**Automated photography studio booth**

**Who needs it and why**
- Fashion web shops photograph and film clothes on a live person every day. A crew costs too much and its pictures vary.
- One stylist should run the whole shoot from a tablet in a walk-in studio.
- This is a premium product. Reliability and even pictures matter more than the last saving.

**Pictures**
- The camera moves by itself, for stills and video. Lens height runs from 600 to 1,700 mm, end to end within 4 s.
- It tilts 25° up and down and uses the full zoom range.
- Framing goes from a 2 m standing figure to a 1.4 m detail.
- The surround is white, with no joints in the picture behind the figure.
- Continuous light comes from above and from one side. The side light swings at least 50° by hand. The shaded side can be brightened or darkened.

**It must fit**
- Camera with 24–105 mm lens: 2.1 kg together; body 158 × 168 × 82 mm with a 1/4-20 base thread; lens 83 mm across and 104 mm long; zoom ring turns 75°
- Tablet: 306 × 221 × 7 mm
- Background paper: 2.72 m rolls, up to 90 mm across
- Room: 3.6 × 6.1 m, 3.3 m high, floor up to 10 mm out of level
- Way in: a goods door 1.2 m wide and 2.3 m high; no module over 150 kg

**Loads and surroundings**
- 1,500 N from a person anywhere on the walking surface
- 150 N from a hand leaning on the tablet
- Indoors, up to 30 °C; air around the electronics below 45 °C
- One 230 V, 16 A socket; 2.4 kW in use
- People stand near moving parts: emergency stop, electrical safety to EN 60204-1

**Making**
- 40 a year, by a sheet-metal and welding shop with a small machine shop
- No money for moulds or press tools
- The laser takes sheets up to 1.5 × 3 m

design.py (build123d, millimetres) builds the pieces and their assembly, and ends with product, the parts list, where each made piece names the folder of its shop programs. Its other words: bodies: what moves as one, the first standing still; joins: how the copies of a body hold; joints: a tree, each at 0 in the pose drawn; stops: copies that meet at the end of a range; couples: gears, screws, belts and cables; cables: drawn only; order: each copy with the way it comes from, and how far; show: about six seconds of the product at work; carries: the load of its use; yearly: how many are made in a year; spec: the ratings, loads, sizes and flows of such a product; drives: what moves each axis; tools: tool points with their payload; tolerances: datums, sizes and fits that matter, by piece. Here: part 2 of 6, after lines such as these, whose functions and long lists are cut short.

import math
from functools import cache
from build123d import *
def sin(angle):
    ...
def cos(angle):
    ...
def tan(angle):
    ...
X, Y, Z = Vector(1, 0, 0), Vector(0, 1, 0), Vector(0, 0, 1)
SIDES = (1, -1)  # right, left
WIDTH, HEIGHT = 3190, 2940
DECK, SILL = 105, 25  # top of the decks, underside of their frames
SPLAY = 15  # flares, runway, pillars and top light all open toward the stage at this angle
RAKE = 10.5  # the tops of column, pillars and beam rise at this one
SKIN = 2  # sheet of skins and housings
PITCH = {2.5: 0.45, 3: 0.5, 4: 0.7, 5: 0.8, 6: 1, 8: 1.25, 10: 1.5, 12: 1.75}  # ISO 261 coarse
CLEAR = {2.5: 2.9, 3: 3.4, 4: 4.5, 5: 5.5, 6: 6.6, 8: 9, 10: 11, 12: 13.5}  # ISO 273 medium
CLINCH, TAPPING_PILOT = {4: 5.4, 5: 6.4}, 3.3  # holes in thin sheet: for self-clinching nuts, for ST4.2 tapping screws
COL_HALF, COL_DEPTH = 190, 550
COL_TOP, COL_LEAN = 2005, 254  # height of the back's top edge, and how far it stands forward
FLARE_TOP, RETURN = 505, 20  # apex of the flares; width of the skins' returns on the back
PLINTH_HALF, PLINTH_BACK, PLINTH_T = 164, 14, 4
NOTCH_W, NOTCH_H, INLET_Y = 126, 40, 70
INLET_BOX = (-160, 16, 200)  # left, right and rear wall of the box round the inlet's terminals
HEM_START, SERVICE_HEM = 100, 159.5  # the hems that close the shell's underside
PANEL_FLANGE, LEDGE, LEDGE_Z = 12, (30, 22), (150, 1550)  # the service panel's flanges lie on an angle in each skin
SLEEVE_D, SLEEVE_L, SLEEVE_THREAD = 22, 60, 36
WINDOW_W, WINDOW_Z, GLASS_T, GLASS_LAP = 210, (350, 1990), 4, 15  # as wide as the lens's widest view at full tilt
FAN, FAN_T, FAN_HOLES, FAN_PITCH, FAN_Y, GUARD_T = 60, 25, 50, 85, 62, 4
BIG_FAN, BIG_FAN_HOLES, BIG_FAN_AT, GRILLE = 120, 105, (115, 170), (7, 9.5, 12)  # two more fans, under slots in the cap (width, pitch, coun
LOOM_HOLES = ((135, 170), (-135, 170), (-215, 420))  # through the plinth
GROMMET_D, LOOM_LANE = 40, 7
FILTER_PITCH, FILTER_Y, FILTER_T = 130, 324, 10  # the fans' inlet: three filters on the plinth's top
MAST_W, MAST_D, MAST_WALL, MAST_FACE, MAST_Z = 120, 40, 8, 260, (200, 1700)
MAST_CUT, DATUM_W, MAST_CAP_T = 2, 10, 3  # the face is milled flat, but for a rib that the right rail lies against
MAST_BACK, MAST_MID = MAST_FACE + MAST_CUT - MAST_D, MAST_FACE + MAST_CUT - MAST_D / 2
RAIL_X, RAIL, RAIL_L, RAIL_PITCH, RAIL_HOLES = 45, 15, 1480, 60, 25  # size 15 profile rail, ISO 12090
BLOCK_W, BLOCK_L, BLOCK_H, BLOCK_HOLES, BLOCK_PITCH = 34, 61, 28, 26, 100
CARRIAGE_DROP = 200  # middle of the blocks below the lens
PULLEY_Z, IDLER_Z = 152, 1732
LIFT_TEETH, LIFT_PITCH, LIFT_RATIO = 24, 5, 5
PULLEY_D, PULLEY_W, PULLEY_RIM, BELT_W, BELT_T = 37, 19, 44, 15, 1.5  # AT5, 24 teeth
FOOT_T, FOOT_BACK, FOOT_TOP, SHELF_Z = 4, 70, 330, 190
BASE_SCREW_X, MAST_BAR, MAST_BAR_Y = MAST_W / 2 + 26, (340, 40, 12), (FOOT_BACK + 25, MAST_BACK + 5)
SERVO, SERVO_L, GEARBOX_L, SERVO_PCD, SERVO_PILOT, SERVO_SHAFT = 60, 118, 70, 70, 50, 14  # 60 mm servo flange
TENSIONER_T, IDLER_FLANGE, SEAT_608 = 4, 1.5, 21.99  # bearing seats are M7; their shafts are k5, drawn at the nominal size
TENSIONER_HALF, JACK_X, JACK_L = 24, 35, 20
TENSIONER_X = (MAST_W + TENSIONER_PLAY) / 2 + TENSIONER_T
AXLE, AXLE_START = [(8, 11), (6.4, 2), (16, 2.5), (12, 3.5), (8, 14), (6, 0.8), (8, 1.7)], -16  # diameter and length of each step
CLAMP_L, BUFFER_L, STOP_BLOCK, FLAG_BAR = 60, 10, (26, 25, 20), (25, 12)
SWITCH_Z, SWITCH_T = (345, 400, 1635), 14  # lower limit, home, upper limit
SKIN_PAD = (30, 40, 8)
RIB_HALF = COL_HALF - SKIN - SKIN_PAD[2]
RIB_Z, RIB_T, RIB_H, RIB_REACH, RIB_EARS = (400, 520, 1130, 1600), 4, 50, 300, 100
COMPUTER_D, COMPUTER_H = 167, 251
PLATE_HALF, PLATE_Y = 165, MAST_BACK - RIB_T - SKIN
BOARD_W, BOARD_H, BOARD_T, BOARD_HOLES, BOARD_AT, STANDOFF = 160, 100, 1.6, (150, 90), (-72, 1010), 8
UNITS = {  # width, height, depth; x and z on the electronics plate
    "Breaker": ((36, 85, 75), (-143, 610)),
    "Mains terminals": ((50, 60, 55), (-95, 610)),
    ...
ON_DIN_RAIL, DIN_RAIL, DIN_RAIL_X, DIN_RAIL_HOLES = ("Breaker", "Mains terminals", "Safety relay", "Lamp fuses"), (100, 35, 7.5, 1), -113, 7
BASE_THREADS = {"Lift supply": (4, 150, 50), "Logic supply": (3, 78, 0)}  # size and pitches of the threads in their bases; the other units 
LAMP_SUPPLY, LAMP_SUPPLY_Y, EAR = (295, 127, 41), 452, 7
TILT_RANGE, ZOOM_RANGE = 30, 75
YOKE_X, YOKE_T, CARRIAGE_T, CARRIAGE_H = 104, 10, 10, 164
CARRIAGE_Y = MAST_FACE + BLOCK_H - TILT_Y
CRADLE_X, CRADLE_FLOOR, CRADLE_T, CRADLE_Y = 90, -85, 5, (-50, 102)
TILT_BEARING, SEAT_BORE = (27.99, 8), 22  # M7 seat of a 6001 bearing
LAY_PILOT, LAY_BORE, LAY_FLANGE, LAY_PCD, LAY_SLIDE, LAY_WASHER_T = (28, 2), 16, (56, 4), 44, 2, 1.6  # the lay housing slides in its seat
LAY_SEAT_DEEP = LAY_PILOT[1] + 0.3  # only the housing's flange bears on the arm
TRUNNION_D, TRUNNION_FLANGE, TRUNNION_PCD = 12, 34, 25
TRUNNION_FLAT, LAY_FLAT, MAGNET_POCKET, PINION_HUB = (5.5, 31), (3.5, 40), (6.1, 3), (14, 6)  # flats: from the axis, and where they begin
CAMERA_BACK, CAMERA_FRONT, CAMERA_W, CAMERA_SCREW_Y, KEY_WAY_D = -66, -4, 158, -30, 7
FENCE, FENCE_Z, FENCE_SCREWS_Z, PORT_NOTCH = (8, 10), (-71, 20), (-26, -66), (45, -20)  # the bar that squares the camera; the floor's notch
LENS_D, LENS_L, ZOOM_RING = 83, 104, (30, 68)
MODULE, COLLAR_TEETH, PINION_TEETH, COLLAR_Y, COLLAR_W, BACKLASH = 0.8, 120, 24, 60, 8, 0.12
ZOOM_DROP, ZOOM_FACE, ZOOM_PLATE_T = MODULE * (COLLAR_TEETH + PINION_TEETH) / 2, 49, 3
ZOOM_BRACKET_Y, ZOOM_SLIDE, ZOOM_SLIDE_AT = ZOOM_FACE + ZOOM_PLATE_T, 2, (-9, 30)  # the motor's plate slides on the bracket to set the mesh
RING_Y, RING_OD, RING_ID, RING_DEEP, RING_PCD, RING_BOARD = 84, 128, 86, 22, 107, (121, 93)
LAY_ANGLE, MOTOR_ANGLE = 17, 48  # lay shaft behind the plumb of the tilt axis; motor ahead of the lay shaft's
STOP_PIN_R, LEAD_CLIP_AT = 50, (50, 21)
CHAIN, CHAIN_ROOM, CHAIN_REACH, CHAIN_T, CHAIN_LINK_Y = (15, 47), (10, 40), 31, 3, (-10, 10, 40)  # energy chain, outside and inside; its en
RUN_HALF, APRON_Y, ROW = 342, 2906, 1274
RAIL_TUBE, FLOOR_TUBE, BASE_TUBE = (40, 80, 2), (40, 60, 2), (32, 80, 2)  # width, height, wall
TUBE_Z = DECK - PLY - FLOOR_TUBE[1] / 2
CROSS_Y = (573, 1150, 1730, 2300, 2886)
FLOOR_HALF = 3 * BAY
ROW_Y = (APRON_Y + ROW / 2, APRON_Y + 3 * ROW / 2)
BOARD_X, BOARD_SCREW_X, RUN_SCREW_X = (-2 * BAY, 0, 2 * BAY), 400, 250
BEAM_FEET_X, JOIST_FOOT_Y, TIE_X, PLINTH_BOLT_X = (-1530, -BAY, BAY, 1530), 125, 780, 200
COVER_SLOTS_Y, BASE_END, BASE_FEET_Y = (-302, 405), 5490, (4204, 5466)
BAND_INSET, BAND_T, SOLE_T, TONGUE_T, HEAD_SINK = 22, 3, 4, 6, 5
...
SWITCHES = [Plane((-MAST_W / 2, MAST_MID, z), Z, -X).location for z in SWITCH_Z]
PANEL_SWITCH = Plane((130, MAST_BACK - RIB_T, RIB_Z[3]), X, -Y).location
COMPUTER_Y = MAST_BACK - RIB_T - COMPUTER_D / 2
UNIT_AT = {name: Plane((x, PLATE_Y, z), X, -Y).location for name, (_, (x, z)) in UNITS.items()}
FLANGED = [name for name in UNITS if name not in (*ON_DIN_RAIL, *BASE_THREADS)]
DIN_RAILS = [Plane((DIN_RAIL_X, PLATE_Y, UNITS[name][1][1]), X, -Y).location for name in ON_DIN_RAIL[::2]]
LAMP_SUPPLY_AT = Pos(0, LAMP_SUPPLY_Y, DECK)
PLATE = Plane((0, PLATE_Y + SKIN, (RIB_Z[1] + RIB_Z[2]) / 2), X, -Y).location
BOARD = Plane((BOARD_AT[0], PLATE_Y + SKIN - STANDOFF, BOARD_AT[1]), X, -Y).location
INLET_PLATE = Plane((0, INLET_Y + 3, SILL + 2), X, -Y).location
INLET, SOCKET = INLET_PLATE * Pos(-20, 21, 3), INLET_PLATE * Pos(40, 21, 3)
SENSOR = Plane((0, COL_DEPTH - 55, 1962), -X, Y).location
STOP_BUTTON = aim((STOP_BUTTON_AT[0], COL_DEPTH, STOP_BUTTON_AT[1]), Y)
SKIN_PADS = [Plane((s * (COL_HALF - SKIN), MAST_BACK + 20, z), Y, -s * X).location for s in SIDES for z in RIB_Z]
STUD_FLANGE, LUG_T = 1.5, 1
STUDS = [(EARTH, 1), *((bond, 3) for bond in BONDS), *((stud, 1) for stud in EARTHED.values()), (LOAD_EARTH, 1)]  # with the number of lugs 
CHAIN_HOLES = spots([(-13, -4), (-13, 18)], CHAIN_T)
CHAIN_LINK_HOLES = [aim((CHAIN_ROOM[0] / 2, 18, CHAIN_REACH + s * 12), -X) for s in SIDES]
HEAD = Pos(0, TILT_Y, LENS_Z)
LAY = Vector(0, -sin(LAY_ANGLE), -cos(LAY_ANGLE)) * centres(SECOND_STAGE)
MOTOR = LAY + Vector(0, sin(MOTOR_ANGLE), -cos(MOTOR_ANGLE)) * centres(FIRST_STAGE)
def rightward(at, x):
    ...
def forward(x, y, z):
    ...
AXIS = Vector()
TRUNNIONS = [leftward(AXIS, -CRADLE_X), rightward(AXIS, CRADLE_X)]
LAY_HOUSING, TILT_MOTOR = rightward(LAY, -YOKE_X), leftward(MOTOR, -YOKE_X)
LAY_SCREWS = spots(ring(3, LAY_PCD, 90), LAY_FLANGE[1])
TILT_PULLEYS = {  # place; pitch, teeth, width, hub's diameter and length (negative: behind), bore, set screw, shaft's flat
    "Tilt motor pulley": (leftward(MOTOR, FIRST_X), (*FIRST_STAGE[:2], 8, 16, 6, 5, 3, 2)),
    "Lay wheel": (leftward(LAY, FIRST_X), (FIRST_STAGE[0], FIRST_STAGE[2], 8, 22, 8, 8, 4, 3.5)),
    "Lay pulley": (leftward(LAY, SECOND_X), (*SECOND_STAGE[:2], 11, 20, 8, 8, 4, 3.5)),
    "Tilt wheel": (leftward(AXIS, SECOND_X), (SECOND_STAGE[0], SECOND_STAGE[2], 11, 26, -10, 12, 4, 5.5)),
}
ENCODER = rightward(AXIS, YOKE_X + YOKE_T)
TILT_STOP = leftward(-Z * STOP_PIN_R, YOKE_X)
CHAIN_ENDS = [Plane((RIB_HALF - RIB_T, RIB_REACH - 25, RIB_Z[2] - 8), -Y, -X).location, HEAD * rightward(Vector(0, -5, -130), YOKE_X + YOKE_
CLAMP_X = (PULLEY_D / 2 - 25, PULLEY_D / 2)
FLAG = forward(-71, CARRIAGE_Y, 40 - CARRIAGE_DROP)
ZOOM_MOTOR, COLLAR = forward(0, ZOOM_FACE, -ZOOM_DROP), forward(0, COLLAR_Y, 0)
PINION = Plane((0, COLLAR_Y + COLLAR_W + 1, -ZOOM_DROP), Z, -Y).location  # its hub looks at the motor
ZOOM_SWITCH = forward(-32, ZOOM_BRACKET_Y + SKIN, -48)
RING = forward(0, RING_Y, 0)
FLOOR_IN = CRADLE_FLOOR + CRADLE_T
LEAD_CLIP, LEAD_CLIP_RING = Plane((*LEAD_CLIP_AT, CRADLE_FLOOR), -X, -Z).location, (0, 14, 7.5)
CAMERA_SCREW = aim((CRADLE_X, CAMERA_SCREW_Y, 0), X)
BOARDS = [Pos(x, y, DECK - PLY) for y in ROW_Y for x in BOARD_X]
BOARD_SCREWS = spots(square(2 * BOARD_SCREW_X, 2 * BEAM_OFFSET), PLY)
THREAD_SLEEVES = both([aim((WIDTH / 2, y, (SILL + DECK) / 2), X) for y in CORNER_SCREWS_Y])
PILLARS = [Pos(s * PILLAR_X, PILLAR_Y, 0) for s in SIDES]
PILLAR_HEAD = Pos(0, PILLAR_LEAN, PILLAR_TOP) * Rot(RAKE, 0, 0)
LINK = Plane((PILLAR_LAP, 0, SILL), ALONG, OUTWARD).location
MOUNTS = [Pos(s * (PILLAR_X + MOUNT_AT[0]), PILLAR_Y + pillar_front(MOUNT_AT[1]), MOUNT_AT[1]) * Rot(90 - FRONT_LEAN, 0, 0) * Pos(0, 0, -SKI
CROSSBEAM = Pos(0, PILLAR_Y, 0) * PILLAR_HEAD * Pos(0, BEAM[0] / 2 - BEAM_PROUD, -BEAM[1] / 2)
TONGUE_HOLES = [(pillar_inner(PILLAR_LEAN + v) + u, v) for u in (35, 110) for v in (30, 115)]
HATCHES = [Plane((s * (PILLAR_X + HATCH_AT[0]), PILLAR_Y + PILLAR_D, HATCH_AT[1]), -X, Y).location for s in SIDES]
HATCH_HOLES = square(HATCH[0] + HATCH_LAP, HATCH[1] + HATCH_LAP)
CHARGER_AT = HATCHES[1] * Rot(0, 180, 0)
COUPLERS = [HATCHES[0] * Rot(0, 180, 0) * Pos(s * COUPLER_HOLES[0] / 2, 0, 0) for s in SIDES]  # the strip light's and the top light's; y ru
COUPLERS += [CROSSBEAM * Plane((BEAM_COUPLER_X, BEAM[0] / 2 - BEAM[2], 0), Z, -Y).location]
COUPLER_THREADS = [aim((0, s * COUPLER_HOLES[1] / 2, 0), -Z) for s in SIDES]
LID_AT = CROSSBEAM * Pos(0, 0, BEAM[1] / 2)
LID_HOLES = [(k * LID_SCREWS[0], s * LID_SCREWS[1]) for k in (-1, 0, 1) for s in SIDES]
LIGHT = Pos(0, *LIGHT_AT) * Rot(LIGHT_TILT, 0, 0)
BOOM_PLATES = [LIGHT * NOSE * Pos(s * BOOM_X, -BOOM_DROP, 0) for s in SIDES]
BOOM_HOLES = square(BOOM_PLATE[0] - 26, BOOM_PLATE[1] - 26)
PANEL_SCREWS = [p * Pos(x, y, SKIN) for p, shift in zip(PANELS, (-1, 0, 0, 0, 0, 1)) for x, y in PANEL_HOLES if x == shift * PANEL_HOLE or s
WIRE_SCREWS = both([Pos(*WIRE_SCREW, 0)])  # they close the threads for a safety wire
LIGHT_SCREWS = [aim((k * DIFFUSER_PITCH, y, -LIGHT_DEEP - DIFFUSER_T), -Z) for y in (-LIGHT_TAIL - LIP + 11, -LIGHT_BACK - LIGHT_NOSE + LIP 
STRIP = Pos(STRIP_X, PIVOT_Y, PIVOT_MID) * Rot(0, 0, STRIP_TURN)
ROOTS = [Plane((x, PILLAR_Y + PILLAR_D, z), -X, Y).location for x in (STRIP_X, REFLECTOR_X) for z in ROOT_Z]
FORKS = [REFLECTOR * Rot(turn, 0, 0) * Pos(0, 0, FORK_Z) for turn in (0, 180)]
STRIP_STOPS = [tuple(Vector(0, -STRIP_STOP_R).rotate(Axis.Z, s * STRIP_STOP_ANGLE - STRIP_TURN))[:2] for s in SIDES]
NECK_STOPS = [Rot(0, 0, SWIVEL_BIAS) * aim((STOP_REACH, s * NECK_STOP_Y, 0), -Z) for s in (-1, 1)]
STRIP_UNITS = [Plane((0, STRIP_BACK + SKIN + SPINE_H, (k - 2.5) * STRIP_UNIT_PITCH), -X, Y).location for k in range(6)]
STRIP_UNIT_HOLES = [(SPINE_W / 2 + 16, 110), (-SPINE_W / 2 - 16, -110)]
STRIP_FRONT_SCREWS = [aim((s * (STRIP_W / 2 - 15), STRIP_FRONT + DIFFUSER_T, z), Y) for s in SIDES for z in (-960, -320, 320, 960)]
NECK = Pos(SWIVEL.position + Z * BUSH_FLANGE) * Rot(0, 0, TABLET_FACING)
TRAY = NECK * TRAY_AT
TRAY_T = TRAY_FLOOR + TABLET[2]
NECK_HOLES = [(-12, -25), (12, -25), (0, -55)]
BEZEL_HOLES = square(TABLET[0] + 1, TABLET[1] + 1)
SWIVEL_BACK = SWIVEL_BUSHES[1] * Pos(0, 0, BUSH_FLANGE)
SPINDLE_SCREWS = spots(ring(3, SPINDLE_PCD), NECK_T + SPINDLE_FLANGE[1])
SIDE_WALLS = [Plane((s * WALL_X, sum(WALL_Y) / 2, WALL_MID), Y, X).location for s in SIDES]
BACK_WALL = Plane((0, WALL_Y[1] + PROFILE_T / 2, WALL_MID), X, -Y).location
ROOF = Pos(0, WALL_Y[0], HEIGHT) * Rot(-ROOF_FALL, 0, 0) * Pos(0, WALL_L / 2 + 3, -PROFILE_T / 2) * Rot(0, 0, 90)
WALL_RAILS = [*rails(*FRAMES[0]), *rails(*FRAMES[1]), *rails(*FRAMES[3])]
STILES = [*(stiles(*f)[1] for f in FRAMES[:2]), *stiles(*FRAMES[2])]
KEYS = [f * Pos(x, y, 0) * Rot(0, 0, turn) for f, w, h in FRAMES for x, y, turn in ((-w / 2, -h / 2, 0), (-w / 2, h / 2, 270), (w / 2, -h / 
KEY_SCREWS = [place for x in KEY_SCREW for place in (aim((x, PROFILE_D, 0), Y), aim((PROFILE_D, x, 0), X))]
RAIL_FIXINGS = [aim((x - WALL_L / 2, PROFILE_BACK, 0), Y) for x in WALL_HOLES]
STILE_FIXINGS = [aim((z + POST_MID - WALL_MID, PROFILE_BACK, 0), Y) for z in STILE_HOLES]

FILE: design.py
CORNER_PLATE = Plane((WIDTH / 2, WALL_Y[1], SILL), Y, X).location
ROOF_FIXINGS = [aim((x - WALL_L / 2, -SKIN, 0), -Y) for x in ROOF_HOLES]
CLOTH_FACES = on(SIDE_WALLS, [HERE, Rot(180, 0, 0)]) + [BACK_WALL, ROOF * Rot(180, 0, 0)]


def ears(size):
    return spots([(s * (size[0] / 2 + EAR), s * size[1] / 4) for s in SIDES], 2)


def base_holes(w, h, z=0):
    """The threads in a unit's base, entered from behind."""
    return [aim((x, y, z), -Z) for x, y in sorted(set(square(w, h)))]


def set_screw(pitch, teeth, width, hub, hub_l, bore, d, flat):
    """The place of a pulley's set screw, whose tip lies on the shaft's flat."""
    return aim((flat + 6, 0, hub_l / 2 + (width if hub_l > 0 else 0)), X)


# Standard screws and nuts by their job: size and places. Those of lift, head and pivots get threadlocker
SCREWS = {
    "Inlet screw": ("ISO7380 M3x8", [INLET * Pos(s * 28, 0, 3) for s in SIDES] + [SOCKET * Pos(s * 9.5, s * 12, 3) for s in SIDES]),
    "Base screw": ("ISO4762 M8x20", both([Pos(BASE_SCREW_X, y, DECK + FOOT_T) for y in MAST_BAR_Y])),
    "Mast screw": ("ISO4762 M6x12", both([aim((MAST_W / 2 + FOOT_T, MAST_MID + s * 8, z), X) for s in SIDES for z in (MAST_Z[0] + 26, FOOT_TOP - 26)])),
    "Mast cap screw": ("ISO7380 M3x8", [Pos(s * 20, MAST_BACK + MAST_WALL / 2, MAST_Z[1] + MAST_CAP_T) for s in SIDES]),
    "Rail screw": ("ISO4762 M4x16", on(RAILS, RAIL_HOLES_AT)),
    "Stop screw": ("ISO4762 M4x25", on(STOPS, spots([(-7, 0), (7, 0)], STOP_BLOCK[2]))),
    "Switch screw": ("ISO4762 M3x20", on(SWITCHES, spots([(-6, 0), (6, 0)], SWITCH_T))),
    "Tensioner screw": ("ISO4762 M6x12", both([aim((TENSIONER_X, MAST_FACE - 20, MAST_Z[1] - z), X) for z in (12, 36)])),
    "Jack screw": ("ISO4762 M6x20", [Pos(s * JACK_X, MAST_MID, MAST_Z[1] + MAST_CAP_T + JACK_L) for s in SIDES]),
    "Jack nut": ("ISO4032 M6", JACKS),
    "Axle nut": ("ISO4032 M8", [aim((0, MAST_FACE - TENSIONER_T, IDLER_Z), -Y)]),
    "Gearbox screw": ("ISO7380 M5x12", on([DRIVE], spots(SERVO_HOLES, FOOT_T))),
    "Servo screw": ("ISO4762 M5x16", on([SERVO_AT * Rot(180, 0, 0)], spots(SERVO_HOLES, 8))),
    "Hub screw": ("ISO4762 M3x10", [DRIVE * HUB_SCREW]),
    "Pulley screw": ("ISO7380 M5x12", [PULLEY * Pos(0, 0, PULLEY_W + 2)]),
    "Rib screw": ("ISO7380 M6x10", on(RIBS, [aim((s * 40, -RIB_T, 0), -Y) for s in SIDES])),
    "Shelf screw": ("ISO7380 M4x6", both([aim((MAST_W / 2 + FOOT_T + SKIN, y, SHELF_Z - 18), X) for y in (FOOT_BACK + 20, MAST_BACK - 45)])),
    "Strap screw": ("ISO7380 M4x6", both([aim((RIB_EARS, PLATE_Y + 0.5, RIB_Z[0]), -Y)])),
    "Plate screw": ("ISO7380 M4x6", both([aim((RIB_EARS, PLATE_Y, z), -Y) for z in RIB_Z[1:3]])),
    "Unit screw": ("ISO7380 M4x6", [UNIT_AT[name] * p for name in FLANGED for p in ears(UNITS[name][0])]),
    "DIN rail screw": ("ISO7380 M4x6", on(DIN_RAILS, spots([(s * DIN_RAIL_HOLES / 2, 0) for s in SIDES], DIN_RAIL[3]))),
    **{f"{name} screw": (f"ISO7380 M{d}x6", on([UNIT_AT[name]], base_holes(*pitches, -SKIN))) for name, (d, *pitches) in BASE_THREADS.items()},
    "Supply screw": ("ISO7380 M4x6", on([LAMP_SUPPLY_AT], ears(LAMP_SUPPLY))),
    "Filter screw": ("ISO7380 M4x16", on(FILTERS, spots(square(BIG_FAN_HOLES, BIG_FAN_HOLES)[::3], FILTER_T))),
    "Board screw": ("ISO7380 M3x6", on([BOARD], spots(square(*BOARD_HOLES), BOARD_T))),
    "Interlock screw": ("ISO7380 M3x12", on([PANEL_SWITCH], spots([(-11, 0), (11, 0)], 8))),
    "Chain screw": ("ISO7380 M4x8", on(CHAIN_ENDS, CHAIN_HOLES)),
    "Chain link screw": ("ISO7380 M4x6", on(CHAIN_ENDS, CHAIN_LINK_HOLES)),
    "Skin screw": ("ISO4762 M6x10", on(SKIN_PADS, [Pos(0, 0, SKIN_PAD[2] + RIB_T)])),
    "Earth nut": ("ISO4032 M6", [stud * Pos(0, 0, STUD_FLANGE + count * LUG_T) for stud, count in STUDS]),
    "Front screw": ("ISO7380 M4x8", both([aim((COL_HALF - 15, COL_DEPTH, FLARE_TOP + 55 + k * 360), Y) for k in range(5)])),
    "Hem screw": ("ISO7380 M4x10", both([aim((40, PLINTH_BACK + 18, DECK - PLINTH_T), -Z)])),  # a key reaches them through the plinth's notch
    "Cap screw": ("ISO7380 M4x8", on([CAP], spots([(s * 145, y) for s in SIDES for y in (16, CAP_L - 16)]))),
    "Fan screw": ("ISO7380 M4x35", FAN_FIXINGS),
    "Fan nut": ("ISO4032 M4", [CAP * aim((p.position.X, p.position.Y, -SKIN - FAN_T), -Z) for p in seen(CAP, FAN_FIXINGS)]),
    "Hanger screw": ("ISO7380 M4x8", on([CAP], spots([(s * 25, CAP_L - 73) for s in SIDES]))),
    "Sensor screw": ("ISO7380 M3x6", [SENSOR * aim((s * 22.5, 0, -SKIN), -Z) for s in SIDES]),
    "Block screw": ("ISO4762 M4x14", on(BLOCKS, spots(square(BLOCK_HOLES, BLOCK_HOLES), BLOCK_H + CARRIAGE_T))),
    "Clamp screw": ("ISO4762 M5x20", [HEAD * forward(3, CARRIAGE_Y + CARRIAGE_T, s * 22 - CARRIAGE_DROP) for s in SIDES]),
    "Jaw screw": ("ISO7380 M4x12", [HEAD * aim((CLAMP_X[1] + 5, CARRIAGE_Y - 4, s * 10 - CARRIAGE_DROP), X) for s in SIDES]),
    "Flag screw": ("ISO4762 M4x16", on([HEAD * FLAG], spots([(-7, 0), (7, 0)], CARRIAGE_T))),
    "Yoke screw": ("ISO4762 M5x20", on([HEAD], both([aim((YOKE_X + YOKE_T, CARRIAGE_Y + CARRIAGE_T / 2, k * 66 - CARRIAGE_DROP), X) for k in (-1, 0, 1)]))),
    "Trunnion screw": ("ISO4762 M4x8", on([HEAD * t for t in TRUNNIONS], spots(ring(3, TRUNNION_PCD), 3.5))),
    "Housing screw": ("ISO4762 M4x14", on(on([HEAD * LAY_HOUSING], LAY_SCREWS), [Pos(0, 0, LAY_WASHER_T)])),
    "Stepper screw": ("ISO4762 M3x14", on([HEAD * TILT_MOTOR], spots(square(31, 31), YOKE_T))),  # NEMA 17
    "Small set screw": ("ISO4026 M3x6", [HEAD * place * set_screw(*size) for place, size in list(TILT_PULLEYS.values())[:1]]),
    "Set screw": ("ISO4026 M4x6", [HEAD * place * set_screw(*size) for place, size in list(TILT_PULLEYS.values())[1:]]),
    "Encoder screw": ("ISO4762 M3x12", on([HEAD * ENCODER], spots(ring(2, 36), 5))),
    "Fence screw": ("ISO7380 M4x12", [HEAD * aim((CRADLE_X, CAMERA_FRONT + FENCE[1] / 2, z), X) for z in FENCE_SCREWS_Z]),
    "Clip screw": ("ISO7380 M4x6", [HEAD * LEAD_CLIP * Pos(0, 0, 1.5)]),
    "Zoom bracket screw": ("ISO7380 M3x6", [HEAD * Pos(s * 24, ZOOM_BRACKET_Y + 18, FLOOR_IN + SKIN) for s in SIDES]),
    "Zoom plate screw": ("ISO7380 M3x6", on([HEAD * ZOOM_MOTOR], spots([(ZOOM_SLIDE_AT[0], s * ZOOM_SLIDE_AT[1]) for s in SIDES], ZOOM_PLATE_T + SKIN))),
    "Zoom motor screw": ("ISO4762 M2.5x6", on([HEAD * ZOOM_MOTOR], spots(square(23, 23), ZOOM_PLATE_T))),  # NEMA 11
    "Zoom switch screw": ("ISO4762 M2.5x8", [HEAD * ZOOM_SWITCH * Pos(-6, 0, 3)]),
    "Zoom switch nut": ("ISO4032 M2.5", [HEAD * ZOOM_SWITCH * aim((-6, 0, -SKIN), -Z)]),
    "Pinion screw": ("ISO4026 M3x5", [HEAD * PINION * aim((0, -PINION_HUB[0] / 2, COLLAR_W + 2 + PINION_HUB[1] / 2), -Y)]),
    "Collar screw": ("ISO4762 M3x20", [HEAD * COLLAR * aim((55, 7, COLLAR_W / 2), Y)]),
    "Collar nut": ("ISO4032 M3", [HEAD * COLLAR * aim((55, -7, COLLAR_W / 2), -Y)]),
    "Ring board screw": ("TAPPING 2.2x6.5", on([HEAD * RING], spots(ring(3, RING_PCD), 6 + BOARD_T))),
    "Carrier screw": ("TAPPING 2.9x13", [HEAD * aim((s * 18, RING_Y + 7, CRADLE_FLOOR), -Z) for s in SIDES]),
    "Plinth bolt": ("ISO4762 M10x60", both([aim((PLINTH_BOLT_X, CROSS_Y[0] + FLOOR_TUBE[0] / 2, TUBE_Z), Y)])),
    "Floor bolt": ("ISO4762 M10x90", both([aim((TIE_X, y - FLOOR_TUBE[0], TUBE_Z), -Y) for y in (APRON_Y, APRON_Y + ROW)])),
    "Floor nut": ("ISO4032 M10", both([aim((TIE_X, y + FLOOR_TUBE[0], TUBE_Z), Y) for y in (APRON_Y, APRON_Y + ROW)])),
    "Pillar bolt": ("ISO4762 M10x50", both([PILLARS[0] * LINK * aim((s, 30, -RAIL_TUBE[0]), -Z) for s in LINK_BOLTS])),
    "Deck screw": ("ISO7050 4.2x25", [Pos(s * RUN_SCREW_X, y, DECK) for y in CROSS_Y[:2] + CROSS_Y[3:] for s in SIDES] + on(BOARDS, BOARD_SCREWS)),
    "Cover screw": ("TAPPING 4.2x9.5", both([aim((FLOOR_HALF + 3, ROW_Y[0] + y, TUBE_Z), X) for y in COVER_SLOTS_Y])),
    "Beam screw": ("ISO7380 M8x16", both(on([PILLARS[0] * PILLAR_HEAD], spots(TONGUE_HOLES, -HEAD_SINK)))),
    "Lid screw": ("TAPPING 4.2x9.5", on([LID_AT], spots(LID_HOLES, LID[2]))),
    "Drain screw": ("TAPPING 4.2x9.5", [CROSSBEAM * aim((s * BOOM_X, DRAIN_Y, -BEAM[1] / 2), -Z) for s in SIDES]),  # they close the holes by which the beam drains before it is coated
    "Hatch screw": ("ISO7380 M4x8", on(HATCHES, spots(HATCH_HOLES, SKIN))),
    "Coupler screw": ("ISO7380 M4x8", on(on(COUPLERS, COUPLER_THREADS), [Pos(0, 0, SKIN)])),
    "Charger screw": ("ISO7380 M4x6", on([CHARGER_AT], base_holes(*COUPLER_HOLES, -SKIN))),
    "Boom screw": ("ISO7380 M8x20", on(BOOM_PLATES, spots(BOOM_HOLES, BOOM_PLATE[2]))),
    "Panel screw": ("ISO7380 M4x8", on([LIGHT], PANEL_SCREWS)),
    "Wire screw": ("ISO7380 M5x8", on([LIGHT], WIRE_SCREWS)),
    "Diffuser screw": ("ISO7380 M4x8", on([LIGHT], LIGHT_SCREWS) + on([STRIP], STRIP_FRONT_SCREWS)),
    "Spine screw": ("ISO7380 M5x8", [STRIP * aim((0, STRIP_BACK, z), -Y) for z in STRIP_SCREWS_Z]),
    "Strip unit screw": ("ISO7380 M4x10", on([STRIP * u for u in STRIP_UNITS], spots(STRIP_UNIT_HOLES, 4))),
    "Root screw": ("ISO7380 M8x20", on(ROOTS, spots([(0, s * ROOT_HOLES / 2) for s in SIDES], ROOT_T))),
    "Fork screw": ("ISO7380 M5x30", [f * aim((FORK / 2, 0, 20 - FORK_L), X) for f in FORKS]),
    "Pad screw": ("ISO7380 M5x12", on(MOUNTS[1:], spots(square(*MOUNT_HOLES), PAD_T))),
    "Neck screw": ("ISO7380 M4x8", on([TRAY], spots(NECK_HOLES, TRAY_FLOOR / 2))),
    "Bezel screw": ("ISO7380 M3x6", on([TRAY], spots(BEZEL_HOLES, TRAY_T + 1.5))),
    "Spindle screw": ("ISO7380 M4x10", on([NECK], SPINDLE_SCREWS)),
    "Spindle nut": ("ISO4032 M6", [SWIVEL_BACK * Pos(0, 0, 2 * WASHER_T + DISC_PACK)]),
    "Key screw": ("ISO7380 M5x12", on(KEYS, KEY_SCREWS)),
    "Wall screw": ("TAPPING 4.2x16", on(WALL_RAILS[:4], RAIL_FIXINGS) + on(STILES, STILE_FIXINGS)),
    "Roof screw": ("ISO7380 M5x8", on(WALL_RAILS[4:], ROOF_FIXINGS)),
    "Corner screw": ("ISO7380 M6x12", on(THREAD_SLEEVES, [Pos(0, 0, 3)])),
    "Swing stop": ("ISO4762 M6x6", [STRIP * aim((x, y, s * STRIP_HALF), Z * s) for s in SIDES for x, y in STRIP_STOPS] + on([NECK], NECK_STOPS)),
}
CLINCHED = {  # the screws that go into self-clinching nuts: their size, and the thickness between head and nut
    "Front": (4, 2 * SKIN), "Hem": (4, PLINTH_T + SKIN), "Cap": (4, 2 * SKIN), "Hanger": (4, 2 * SKIN), "Unit": (4, 2 + SKIN),
    "Diffuser": (4, DIFFUSER_T + SKIN), "Strip unit": (4, 4 + SPINE_T), "Spine": (5, SKIN + SPINE_T),
    "DIN rail": (4, DIN_RAIL[3] + SKIN), "Hatch": (4, 2 * SKIN), "Wire": (5, SKIN),
}
YOKE_DOWELS = both([aim((YOKE_X - 8, CARRIAGE_Y + CARRIAGE_T / 2, s * 33 - CARRIAGE_DROP), X) for s in SIDES])


def at(job, frame=HERE):
    """The places of the screws for that job, seen from a piece's frame."""
    return seen(frame, SCREWS[job][1])


# ================================================================ column: plinth and shell
def flat(shape, t, *drilled):
    """A plate on z = 0 with through holes, given as (points or places, diameter)."""
    with BuildPart() as plate:
        extrude(shape, amount=t, dir=Z)
        for points, d in drilled:
            holes(spots([tuple(p.position)[:2] if isinstance(p, Location) else p for p in points], t), d, t + 1)
    return plate.part


def rectangle(w, h, radius=2):
    return outline([(-w / 2, -h / 2), (w / 2, -h / 2), (w / 2, h / 2), (-w / 2, h / 2)], radius)


@cache
def make_plinth():
    front = PLINTH_HALF + (COL_DEPTH - PLINTH_BACK) * tan(SPLAY)
    top = [(-PLINTH_HALF, PLINTH_BACK, DECK), (PLINTH_HALF, PLINTH_BACK, DECK), (front, COL_DEPTH, DECK), (-front, COL_DEPTH, DECK)]
    with BuildPart() as plinth:
        left, back, right, wall = skirt(top, Z * (SILL - DECK), PLINTH_T)
        folded(PLINTH_T, Z, top, left, back, right, [p - X * math.copysign(40, p.X) for p in wall])  # the hidden wall is short, to clear the punch
        block((-NOTCH_W / 2, NOTCH_W / 2), (0, 2 * PLINTH_BACK), (0, SILL + NOTCH_H), Mode.SUBTRACT)
        holes(spots(LOOM_HOLES, DECK), GROMMET_D, PLINTH_T + 1)
        holes(FILTERS, BIG_FAN - 8, PLINTH_T + 1)
        holes(at("Base screw"), CLEAR[8], 12)
        holes(at("Supply screw") + at("Filter screw"), 4, FILTER_T + PLINTH_T + 1)
        holes(at("Hem screw"), CLEAR[4], PLINTH_T + 1)
        holes(at("Plinth bolt"), CLEAR[10], 50)
    return plinth.part


@cache
def make_mast_bar():
    """Welded under the plinth's top: it stiffens it, and takes the mast's screws."""
    length, w, t = MAST_BAR
    with BuildPart() as bar:
        block((-length / 2, length / 2), (-w / 2, w / 2), (0, t))
        holes(spots([(s * BASE_SCREW_X, 0) for s in SIDES], t), 8, t + 1)
    return bar.part


@cache
def make_foot_sleeve():
    with BuildPart() as sleeve:
        add(shaft([(SLEEVE_D, SLEEVE_L)]))
        rod(12 - PITCH[12], 0, SLEEVE_L, Mode.SUBTRACT)
        rod(12, 0, SLEEVE_THREAD, Mode.SUBTRACT)
    return sleeve.part


@cache
def make_inlet_plate():
    high = DECK - PLINTH_T - INLET_PLATE.position.Z
    with BuildPart() as plate:
        extrude(outline([(INLET_BOX[0] - 2, 0), (NOTCH_W / 2 + 5, 0), (NOTCH_W / 2 + 5, high), (INLET_BOX[0] - 2, high)], 2), amount=3)
        with Locations(*seen(INLET_PLATE, [INLET])):
            Box(46.4, 28.4, 10, mode=Mode.SUBTRACT)  # cut-out of an IEC 60320 C20 inlet with switch
        holes(seen(INLET_PLATE, [SOCKET]), 24, 5)  # D-size socket
        holes(at("Inlet screw", INLET_PLATE), 3, 8)
    return plate.part


@cache
def make_inlet_box():
    """With the inlet plate and the plinth's top it shuts in the inlet's terminals and the mains lead up to its grommet."""
    (left, right, rear), front, low, high = INLET_BOX, INLET_PLATE.position.Y, INLET_PLATE.position.Z + 1, DECK - PLINTH_T
    floor = [(left, front, low), (right, front, low), (right, rear, low), (left, rear, low)]
    wall = lambda a, b: [(*a, low), (*b, low), (*b, high), (*a, high)]
    gap = SKIN + 0.4
    with BuildPart() as box:
        folded(SKIN, -Z, floor, *(wall((x, front), (x, rear - gap)) for x in (left, right)), wall((left + gap, rear), (right - gap, rear)))
        block((left, right), (front, MAST_BAR_Y[0] + MAST_BAR[1] / 2 + 0.5), (high - MAST_BAR[2] - 0.5, high), Mode.SUBTRACT)  # the mast bar passes
    return box.part


@cache
def make_corner_guard():
    """It keeps fingers out where the flare has no hem."""
    inner, outer, back, front = SERVICE_HEM + 1, COL_HALF - 2 * SKIN, SKIN + 1, HEM_START + 4
    return flat(outline([(inner, back), (outer, back), (outer + front * tan(SPLAY), front), (inner, front)], 2), SKIN)


@cache
def make_right_skin():
    x, front = COL_HALF, COL_DEPTH - SKIN
    corner, apex, toe = Vector(x, 0, DECK), Vector(x, front, FLARE_TOP), Vector(x + front * tan(SPLAY), front, DECK)
    flare = [corner + (end - corner) * share for end, share in ((apex, 0.02), (toe, 0.02), (toe, 0.9988), (apex, 0.9988))]
    side = [(x, col_back(DECK + 8), DECK + 8), flare[0], apex, (x, front, col_top(front)), (x, COL_LEAN, COL_TOP)]
    back = [(u, col_back(z), z) for u, z in ((x, DECK + 8), (x, COL_TOP - 4), (x - RETURN, COL_TOP - 4), (x - RETURN, DECK + 8))]
    start, end = flare[1] + ALONG * HEM_START, flare[2] - ALONG * 10
    hem = [start, end, end - OUTWARD * 27, start - OUTWARD * 27]  # leaves a slit for the air
    low, high = FLARE_TOP + 12, col_top(front) - 12
    with BuildPart() as skin:
        folded(SKIN, X, side, flare, back, hem, [(x, front, low), (x, front, high), (x - 25, front, high), (x - 25, front, low)])
        holes(at("Front screw"), CLINCH[4], 8)
    return skin.part


@cache
def make_left_skin():
    return mirror(make_right_skin(), Plane.YZ)


@cache
def make_panel_ledge():
    """Welded into a skin, it carries the service panel's long edge."""
    with BuildPart() as ledge:
        folded(SKIN, -Y, *upright([(-LEDGE[0], PANEL_FLANGE), (0, PANEL_FLANGE), (0, PANEL_FLANGE + LEDGE[1])], (LEDGE_Z[1] - LEDGE_Z[0]) / 2))
    return ledge.part


@cache
def make_front_panel():
    y, toe = COL_DEPTH, COL_HALF + COL_DEPTH * tan(SPLAY)
    top = lambda x, y: (x, y, col_top(y) - SKIN / cos(RAKE))
    right = [(toe, y, DECK), (COL_HALF, y, FLARE_TOP), top(COL_HALF, y)]
    hem, lid = PLINTH_HALF + 115, COL_HALF - 3
    with BuildPart() as panel:
        folded(SKIN, Y, right + [(-x, y, z) for x, y, z in right[::-1]],
               [(hem, y, DECK), (-hem, y, DECK), (-hem, y - 30, DECK), (hem, y - 30, DECK)],
               [top(lid, y), top(-lid, y), top(-lid, y - 26), top(lid, y - 26)])
        extrude(Plane((0, y, sum(WINDOW_Z) / 2), X, -Y) * rectangle(WINDOW_W, WINDOW_Z[1] - WINDOW_Z[0], 20), amount=5, mode=Mode.SUBTRACT)
        holes([STOP_BUTTON], 22.5, 5)  # IEC 60947-5-1 mounting hole
        holes(at("Front screw"), CLEAR[4], 5)
        holes(at("Cap screw"), CLINCH[4], 8)
    return panel.part

@cache
def make_service_panel():
    half, lean = COL_HALF - RETURN - 0.5, COL_LEAN / (COL_TOP - DECK)
    top = COL_TOP - SKIN / cos(RAKE) / (1 - lean * tan(RAKE))
    back = lambda x, z: Vector(x, col_back(z), z)
    inward, raked, hem = Vector(0, 1, -lean).normalized(), Vector(0, cos(RAKE), sin(RAKE)), SERVICE_HEM
    flange = lambda a, b, way: [a, b, b + way, a + way]
    with BuildPart() as panel:
        folded(SKIN, -Y, [back(half, DECK), back(-half, DECK), back(-half, top), back(half, top)],
               flange(back(hem, DECK), back(-hem, DECK), Y * 45), flange(back(hem, top), back(-hem, top), raked * 26),
               *(flange(back(s * half, DECK + 12), back(s * half, top - 12), inward * PANEL_FLANGE) for s in SIDES))
        holes(at("Hem screw") + at("Cap screw"), CLINCH[4], 8)
    return panel.part


@cache
def make_cap():
    half, frame, (width, pitch, count) = COL_HALF - SKIN - 0.5, CAP * Pos(0, 0, -SKIN), GRILLE
    with BuildPart() as cap:
        add(flat(outline([(-half, 0), (half, 0), (half, CAP_L - 0.5), (-half, CAP_L - 0.5)], 2), SKIN,
                 (seen(frame, FANS), FAN - 4), (at("Fan screw", frame) + at("Cap screw", frame) + at("Hanger screw", frame), CLEAR[4])))
        with BuildSketch():  # each slot is a chord of the fan's circle
            for x in ((k - (count - 1) / 2) * pitch for k in range(count)):
                with Locations(*[(s * BIG_FAN_AT[0] + x, BIG_FAN_AT[1]) for s in SIDES]):
                    SlotOverall(round(math.sqrt((BIG_FAN - 4) ** 2 - 4 * x * x)), width, rotation=90)
        extrude(amount=SKIN, mode=Mode.SUBTRACT)
    return cap.part


@cache
def make_sensor_hanger():
    under, y, z = lambda x, y: (x, y, col_top(y) - SKIN / cos(RAKE)), SENSOR.position.Y, SENSOR.position.Z - 12
    with BuildPart() as hanger:
        folded(SKIN, Y, [under(40, y), under(-40, y), (-40, y, z), (40, y, z)], [under(40, y), under(-40, y), under(-40, y - 28), under(40, y - 28)])
        holes(at("Hanger screw"), CLINCH[4], 8)
        holes(at("Sensor screw"), CLEAR[3], 5)
    return hanger.part


# ================================================================ column: mast and lift
MAST_SEATS = ((-MAST_W / 2, RAIL_X - RAIL / 2 - DATUM_W), (RAIL_X - RAIL / 2, MAST_W / 2))  # the left rail is set from the right one by the carriage


@cache
def make_mast():
    with BuildPart() as mast:
        with BuildSketch(Plane.XY.offset(MAST_Z[0])):
            RectangleRounded(MAST_W, MAST_D, 1)
            Rectangle(MAST_W - 2 * MAST_WALL, MAST_D - 2 * MAST_WALL, mode=Mode.SUBTRACT)
        extrude(amount=MAST_Z[1] - MAST_Z[0])
        for xs in MAST_SEATS:
            block(xs, (MAST_D / 2 - MAST_CUT, MAST_D / 2), MAST_Z, Mode.SUBTRACT)
        for job, d, depth in (("Rail screw", 4, 17), ("Stop screw", 4, 26), ("Switch screw", 3, 23), ("Mast screw", 6, 13), ("Tensioner screw", 6, 13), ("Rib screw", 6, 13)):
            holes(at(job, MAST), d, depth)
        holes(seen(MAST, MAST_DOWELS), 6, 1, -MAST_WALL)
        blind(at("Mast cap screw", MAST), 3, 7, MAST_CAP_T)
    return mast.part


@cache
def make_mast_cap():
    """The tensioner's jack screws stand on it."""
    return flat(rectangle(MAST_W - 1, MAST_FACE - MAST_BACK), MAST_CAP_T, (at("Mast cap screw", MAST_CAP), CLEAR[3]))


@cache
def make_right_mast_foot():
    x, sole, shoulder = MAST_W / 2 + FOOT_T, DECK + FOOT_T, SHELF_Z - 4
    cheek = [(MAST_FACE, sole), (MAST_FACE, FOOT_TOP), (MAST_BACK - 5, FOOT_TOP), (MAST_BACK - 20, shoulder), (FOOT_BACK, shoulder), (FOOT_BACK, sole)]
    with BuildPart() as foot:
        folded(FOOT_T, X, [(x, y, z) for y, z in cheek], [(u, y, sole) for u, y in ((x, FOOT_BACK), (x + 40, FOOT_BACK), (x + 40, MAST_FACE), (x, MAST_FACE))])
        holes(at("Base screw"), CLEAR[8], FOOT_T + 1)
        holes(at("Mast screw"), CLEAR[6], FOOT_T + 1)
        holes(MAST_DOWELS, 6, 0, -MAST_WALL - FOOT_T - 1)
        holes(at("Shelf screw"), 4, 8)
    return foot.part


@cache
def make_left_mast_foot():
    return mirror(make_right_mast_foot(), Plane.YZ)


@cache
def make_motor_plate():
    """The mast stands on its upper edge. The feet are tacked to it while they are screwed to their own mast over a 0.3 mm shim."""
    low, high = -38, MAST_Z[0] - PULLEY_Z
    return flat(Pos((low + high) / 2, 0) * rectangle(high - low, MAST_W, 1), FOOT_T, ([(0, 0)], SERVO_PILOT + 0.3), (SERVO_HOLES, CLEAR[5]))


@cache
def make_tensioner():
    """Two jack screws raise it in its slots until each run of the belt has 250 N; then its four screws are tightened."""
    x, low, top, rear = TENSIONER_X, IDLER_Z - TENSIONER_HALF, IDLER_Z + TENSIONER_HALF, MAST_BACK + MAST_WALL
    with BuildPart() as bracket:
        folded(TENSIONER_T, Y, [(s * x, MAST_FACE, z) for s, z in ((1, low), (1, top), (-1, top), (-1, low))],
               *([(s * x, y, z) for y, z in ((MAST_FACE, MAST_Z[1] - 50), (MAST_FACE, top), (rear, top), (rear, MAST_Z[1] - 50))] for s in SIDES),
               [(s * (JACK_X + 13), y, low) for s, y in ((1, MAST_FACE), (-1, MAST_FACE), (-1, rear), (1, rear))])
        holes(at("Axle nut"), 8.4, TENSIONER_T + 1)
        holes(JACKS, 6, TENSIONER_T + 1)
        with BuildSketch(Plane.YZ):
            with Locations(*[(p.position.Y, p.position.Z) for p in at("Tensioner screw")[:2]]):
                SlotOverall(15, CLEAR[6], rotation=90)
        extrude(amount=x + 1, both=True, mode=Mode.SUBTRACT)
    return bracket.part


@cache
def make_idler():
    r, rim, w, lip = PULLEY_D / 2, PULLEY_RIM / 2, PULLEY_W, IDLER_FLANGE
    with BuildPart() as idler:  # seat for two 608 bearings
        add(revolved([(8, 0), (rim, 0), (rim, lip), (r, lip), (r, w - lip), (rim, w - lip), (rim, w), (11.5, w), (SEAT_608 / 2, w - 0.5), (SEAT_608 / 2, 3), (8, 3)]))
    return idler.part


@cache
def make_idler_axle():
    with BuildPart() as axle:  # M8 tail, collar, seat for two 608 bearings, groove for DIN 6799 6
        add(shaft(AXLE, AXLE_START))
    return axle.part


@cache
def make_stop_block():
    w, h, t = STOP_BLOCK
    with BuildPart() as stop:
        block((-w / 2, w / 2), (-h / 2, h / 2), (0, t))
        holes(at("Stop screw", STOPS[0])[:2], CLEAR[4], t + 1)
        blind([BUFFER], 4, 10)
    return stop.part


@cache
def make_rib():
    x, reach, h = RIB_HALF, RIB_REACH - MAST_BACK, RIB_H / 2
    with BuildPart() as rib:
        folded(RIB_T, -Y, [(x, -RIB_T, -h), (x, -RIB_T, h), (-x, -RIB_T, h), (-x, -RIB_T, -h)],
               *([(s * x, -RIB_T, -h), (s * x, -RIB_T, h), (s * x, reach, h), (s * x, reach, -h)] for s in SIDES))
        holes(at("Rib screw", RIBS[0]) + at("Skin screw", RIBS[0]), CLEAR[6], RIB_T + 1)
        holes(at("Strap screw", RIBS[0]), 4, 8)
        holes(at("Chain screw", RIBS[2])[:2], 4, 8)
        holes(at("Interlock screw", RIBS[3]), 3, 14)
    return rib.part


@cache
def make_skin_pad():
    return flat(rectangle(*SKIN_PAD[:2]), SKIN_PAD[2], ([(0, 0)], 6))


@cache
def make_shelf():
    x, back, front = MAST_W / 2 + FOOT_T + SKIN, FOOT_BACK, MAST_BACK - 25
    with BuildPart() as shelf:
        folded(SKIN, Z, [(x, back, SHELF_Z), (x, front, SHELF_Z), (-x, front, SHELF_Z), (-x, back, SHELF_Z)],
               *([(s * x, back, SHELF_Z), (s * x, front, SHELF_Z), (s * x, front, SHELF_Z - 28), (s * x, back, SHELF_Z - 28)] for s in SIDES))
        holes(at("Shelf screw"), CLEAR[4], SKIN + 1)
    return shelf.part


STRAP = Pos(0, COMPUTER_Y, RIB_Z[0])


@cache
def make_strap():
    r, t, tip = COMPUTER_D / 2, 1.5, RIB_EARS + 12
    with BuildPart() as strap:
        with BuildSketch() as band:
            Circle(r + t)
            Rectangle(2 * (r + t), r, align=(Align.CENTER, Align.MIN))
            with Locations((0, r)):
                Rectangle(2 * tip, t, align=(Align.CENTER, Align.MAX))
                Rectangle(2 * tip, t, align=(Align.CENTER, Align.MIN), mode=Mode.SUBTRACT)
            Circle(r, mode=Mode.SUBTRACT)
            Rectangle(2 * r, r + t, align=(Align.CENTER, Align.MIN), mode=Mode.SUBTRACT)
            for x, radius in ((r + t, t), (r, 2 * t)):
                fillet([v for v in band.vertices() if abs(abs(v.X) - x) < 0.01 and v.Y > r / 2], radius)
        extrude(amount=15, both=True)
        holes(at("Strap screw", STRAP), CLEAR[4], 3)
    return strap.part


@cache
def make_electronics_plate():
    return flat(rectangle(2 * PLATE_HALF, RIB_Z[2] - RIB_Z[1] + RIB_H, 5), SKIN,
                (at("Plate screw", PLATE), CLEAR[4]), (at("Rib screw", PLATE)[2:6], 14), (at("Unit screw", PLATE) + at("DIN rail screw", PLATE), CLINCH[4]), (at("Board screw", PLATE), 4.2),
                *((at(f"{name} screw", PLATE), CLEAR[d]) for name, (d, *_) in BASE_THREADS.items()))


@cache
def make_motion_board():
    return flat(rectangle(BOARD_W, BOARD_H, 0), BOARD_T, (square(*BOARD_HOLES), 3.2))


@cache
def make_chain_bracket():
    """An end link of the energy chain is screwed to its web."""
    x, back, low, high, reach = CHAIN[0] / 2 + CHAIN_T, -22, -14, 26, CHAIN_REACH + 25
    with BuildPart() as bracket:
        folded(CHAIN_T, -Z, [(x, low, 0), (x, high, 0), (back, high, 0), (back, low, 0)], [(x, low, 0), (x, high, 0), (x, high, reach), (x, low, reach)])
        holes(CHAIN_HOLES, CLEAR[4], CHAIN_T + 1)
        holes(CHAIN_LINK_HOLES, 4, 7)
    return bracket.part


# ================================================================ carriage, cradle and zoom drive
CARRIAGE = Plane((0, CARRIAGE_Y, -CARRIAGE_DROP), -X, Y).location


@cache
def make_carriage_plate():
    frame = HEAD * CARRIAGE
    with BuildPart() as plate:
        with BuildSketch():
            Rectangle(2 * YOKE_X, CARRIAGE_H)
            with GridLocations(0, BLOCK_PITCH + 6, 1, 2):
                RectangleRounded(44, 36, 7, mode=Mode.SUBTRACT)
            with GridLocations(2 * RAIL_X, 0, 2, 1):
                RectangleRounded(44, 50, 7, mode=Mode.SUBTRACT)
        extrude(amount=CARRIAGE_T)
        holes(at("Block screw", frame) + at("Flag screw", frame), CLEAR[4], CARRIAGE_T + 1)
        holes(at("Clamp screw", frame), CLEAR[5], CARRIAGE_T + 1)
        blind(at("Yoke screw", frame), 5, 12, YOKE_T)
        blind(seen(CARRIAGE, [p * Pos(0, 0, 8) for p in YOKE_DOWELS]), 4, 8, core=3.8)
    return plate.part


CLAMP = Plane((CLAMP_X[1], CARRIAGE_Y, -CARRIAGE_DROP), Y, X).location  # the face that takes the belt's teeth
CLAMP_DEEP, JAW_HEEL, JAW_T = BLOCK_H - 3, 6.5, 5
TOOTH, TOOTH_FLANK, TOOTH_Y = (17.5, 2.5, 1.3), 30, [k * LIFT_PITCH for k in range(-5, 6)]  # grooves for AT5 teeth (2.5 at the tip, 3.6 at the root, 1.2 high): length, floor, depth


@cache
def make_belt_clamp():
    frame = HEAD * CLAMP
    with BuildPart() as clamp:
        block((-CLAMP_DEEP, 0), (-CLAMP_L / 2, CLAMP_L / 2), (CLAMP_X[0] - CLAMP_X[1], 0))
        with BuildSketch(Plane.XY.offset(-TOOTH[2])):
            with Locations(*[(-CLAMP_DEEP, y) for y in TOOTH_Y]):
                SlotOverall(2 * TOOTH[0], TOOTH[1])
        extrude(amount=TOOTH[2], taper=-TOOTH_FLANK, mode=Mode.SUBTRACT)
        blind(at("Jaw screw", frame), 4, 9, 5)
        blind(at("Clamp screw", frame), 5, 12, CARRIAGE_T)
    return clamp.part


@cache
def make_belt_jaw():
    with BuildPart() as jaw:
        block((-CLAMP_DEEP, 0), (-CLAMP_L / 2, CLAMP_L / 2), (0, JAW_T))
        block((-CLAMP_DEEP, -JAW_HEEL), (-CLAMP_L / 2, CLAMP_L / 2), (0, BELT_T), Mode.SUBTRACT)
        holes(at("Jaw screw", HEAD * CLAMP), CLEAR[4], 6)
    return jaw.part


@cache
def make_switch_flag():
    with BuildPart() as flag:
        Box(*FLAG_BAR, BLOCK_H - 4, align=(Align.CENTER, Align.CENTER, Align.MAX))
        blind(at("Flag screw", HEAD * FLAG), 4, 8, CARRIAGE_T)
    return flag.part


ARMS = [rightward(AXIS, -YOKE_X), rightward(AXIS, YOKE_X)]  # left, right: x runs forward, y up, z to the right
YOKE_TOP, YOKE_FOOT = CARRIAGE_H / 2 - CARRIAGE_DROP, -CARRIAGE_H / 2 - CARRIAGE_DROP


YOKE = {  # the front edge and the window of the left and the right arm
    -1: ([(CARRIAGE_Y + 32, YOKE_FOOT), (MOTOR.Y + 29, MOTOR.Z - 30), (MOTOR.Y + 29, MOTOR.Z + 30)], [(-58, -104), (24, -150), (10, -36), (-22, -36)]),
    1: ([(CARRIAGE_Y + 26, YOKE_FOOT), (24, -145)], [(-76, -235), (-32, -172), (-32, -42), (-76, -122)]),
}


def yoke_blank(side):
    front, window = YOKE[side]
    with BuildPart() as blank:
        extrude(outline([(CARRIAGE_Y, YOKE_FOOT), *front, (24, 24), (-24, 24), (CARRIAGE_Y, YOKE_TOP)], 6), amount=side * YOKE_T, dir=Z)
        extrude(outline(window, 7), amount=side * YOKE_T, dir=Z, mode=Mode.SUBTRACT)
    return blank.part


def yoke_arm(side):
    """What both arms have: the seat of a 6001 bearing, screw and dowel holes."""
    frame = HEAD * ARMS[side > 0]
    add(yoke_blank(side))
    seat(TILT_BEARING[0], side * TILT_BEARING[1])
    rod(SEAT_BORE, 0, side * YOKE_T, Mode.SUBTRACT)
    holes(at("Yoke screw", frame), CLEAR[5], YOKE_T + 1)
    holes(seen(ARMS[side > 0], YOKE_DOWELS), 4, 0, -20)


@cache
def make_left_yoke_arm():
    frame = HEAD * ARMS[0]
    with BuildPart() as arm:
        yoke_arm(-1)
        for width, depth in ((LAY_PILOT[0] + 0.1, LAY_SEAT_DEEP), (LAY_BORE, YOKE_T)):
            with BuildSketch():  # the lay housing slides away from the tilt axis to tighten the second belt
                with Locations((LAY.Y, LAY.Z)):
                    SlotCenterToCenter(LAY_SLIDE, width, rotation=90 - LAY_ANGLE)
            extrude(amount=-depth, mode=Mode.SUBTRACT)
        holes(at("Housing screw", frame), 4, 16)
        with BuildSketch():  # the motor slides away from the lay shaft to tighten its belt
            with Locations((MOTOR.Y, MOTOR.Z)):
                SlotCenterToCenter(3, 22.6, rotation=90 + MOTOR_ANGLE)
                with GridLocations(31, 31, 2, 2):
                    SlotCenterToCenter(3, 3.6, rotation=90 + MOTOR_ANGLE)
        extrude(amount=-YOKE_T, mode=Mode.SUBTRACT)
    return arm.part


@cache
def make_right_yoke_arm():
    frame = HEAD * ARMS[1]
    with BuildPart() as arm:
        yoke_arm(1)
        holes(at("Encoder screw", frame), 3, 16)
        holes(at("Chain screw", frame)[2:], 4, CHAIN_T + YOKE_T + 1)
        holes(seen(ARMS[1], [CAMERA_SCREW]), KEY_WAY_D, 0, CRADLE_X - YOKE_X - YOKE_T)  # for the camera screw's key
        holes(seen(ARMS[1], [TILT_STOP]), 4, YOKE_T + 1)
    return arm.part


@cache
def make_cradle():
    x, z, (back, front), (wide, deep) = CRADLE_X, CRADLE_FLOOR, CRADLE_Y, PORT_NOTCH
    floor = [(x, back), (x, 45), (40, front), (-40, front), (-x, 45), (-x, back), (-wide, back), (-wide, deep), (wide, deep), (wide, back)]
    cheek = [(back, z), (45, z), (45, z + 32), (22, 24), (back + 8, 24), (back, 8)]
    with BuildPart() as cradle:
        folded(CRADLE_T, -Z, [(u, y, z) for u, y in floor], *([(s * x, y, h) for y, h in cheek] for s in SIDES), r=6.5)
        holes(TRUNNIONS, TRUNNION_D, CRADLE_T + 1)
        holes(at("Trunnion screw", HEAD), 4, 10)
        holes([CAMERA_SCREW], 6.8, CRADLE_T + 1)
        holes(at("Fence screw", HEAD), CLEAR[4], CRADLE_T + 1)
        holes(at("Clip screw", HEAD), 4, 8)
        extrude(arc_slot(STOP_PIN_R, 11, -90, 2 * TILT_RANGE + 5, Plane(TRUNNIONS[1])), amount=-CRADLE_T, mode=Mode.SUBTRACT)
        holes(at("Zoom bracket screw", HEAD), 3, 8)
        holes(at("Carrier screw", HEAD), CLEAR[3], CRADLE_T + 1)
    return cradle.part


FENCE_X = CRADLE_X - CRADLE_T - FENCE[0] / 2


@cache
def make_camera_fence():
    """The camera's front lies against it above and below the screw, so that the lens can't nod."""
    with BuildPart() as fence:
        block((FENCE_X - FENCE[0] / 2, FENCE_X + FENCE[0] / 2), (CAMERA_FRONT, CAMERA_FRONT + FENCE[1]), FENCE_Z)
        holes(at("Fence screw", HEAD), 4, CRADLE_T + FENCE[0] + 1)
    return fence.part


def trunnion(*more):
    """Pilot, flange, shoulder, and the seat of a 6001 bearing."""
    add(shaft([(TRUNNION_D - 0.02, 4), (TRUNNION_FLANGE, 3.5), (16, YOKE_X - CRADLE_X - 3.5), (TRUNNION_D, 9), *more], -4))
    holes(spots(ring(3, TRUNNION_PCD), 3.5), CLEAR[4], 4)


@cache
def make_drive_trunnion():
    with BuildPart() as pin:
        trunnion((TRUNNION_D - 0.02, 30))
        block((TRUNNION_FLAT[0], 7), (-6, 6), (TRUNNION_FLAT[1], 60), Mode.SUBTRACT)  # flat for the wheel's set screw
    return pin.part


@cache
def make_encoder_trunnion():
    with BuildPart() as pin:
        trunnion()
        holes([Pos(0, 0, YOKE_X - CRADLE_X + 9)], *MAGNET_POCKET)
    return pin.part


@cache
def make_lay_shaft():
    with BuildPart() as lay:  # two 608 seats with a collar between them
        add(shaft([(8, 7), (12, 10), (8, 8), (7.98, 44)]))
        block((LAY_FLAT[0], 5), (-4, 4), (LAY_FLAT[1], 70), Mode.SUBTRACT)
    return lay.part


@cache
def make_lay_housing():
    with BuildPart() as housing:
        add(shaft([(LAY_PILOT[0] - 0.02, LAY_PILOT[1]), LAY_FLANGE, (29, 20)], -LAY_PILOT[1]))
        add(revolved([(0, -2), (11.4, -2), (SEAT_608 / 2, -1.6), (SEAT_608 / 2, 22), (8, 22), (8, 24), (0, 24)]), mode=Mode.SUBTRACT)
        holes(LAY_SCREWS, 4 + LAY_SLIDE, 5)
    return housing.part


@cache
def make_zoom_bracket():
    y, z = ZOOM_BRACKET_Y, FLOOR_IN
    with BuildPart() as bracket:
        folded(SKIN, -Z, [(42, y, z), (-42, y, z), (-42, y + 26, z), (42, y + 26, z)], *([(s * 42, y, z), (s * 42, y, -38), (s * 20, y, -38), (s * 20, y, z)] for s in SIDES))
        block((-20, 20), (y, y + 3 * SKIN), (z, z + SKIN), Mode.SUBTRACT)  # the bends' reliefs run into each other
        with BuildSketch(Plane.XZ.offset(-y)):
            with Locations(*[(p.position.X, p.position.Z) for p in at("Zoom plate screw", HEAD)]):
                SlotCenterToCenter(ZOOM_SLIDE, CLEAR[3], rotation=90)
            Circle(LENS_D / 2 + 3)
        extrude(amount=-SKIN, mode=Mode.SUBTRACT)
        holes(at("Zoom bracket screw", HEAD), CLEAR[3], 3)
        holes(at("Zoom switch screw", HEAD), CLEAR[2.5], 6)
    return bracket.part
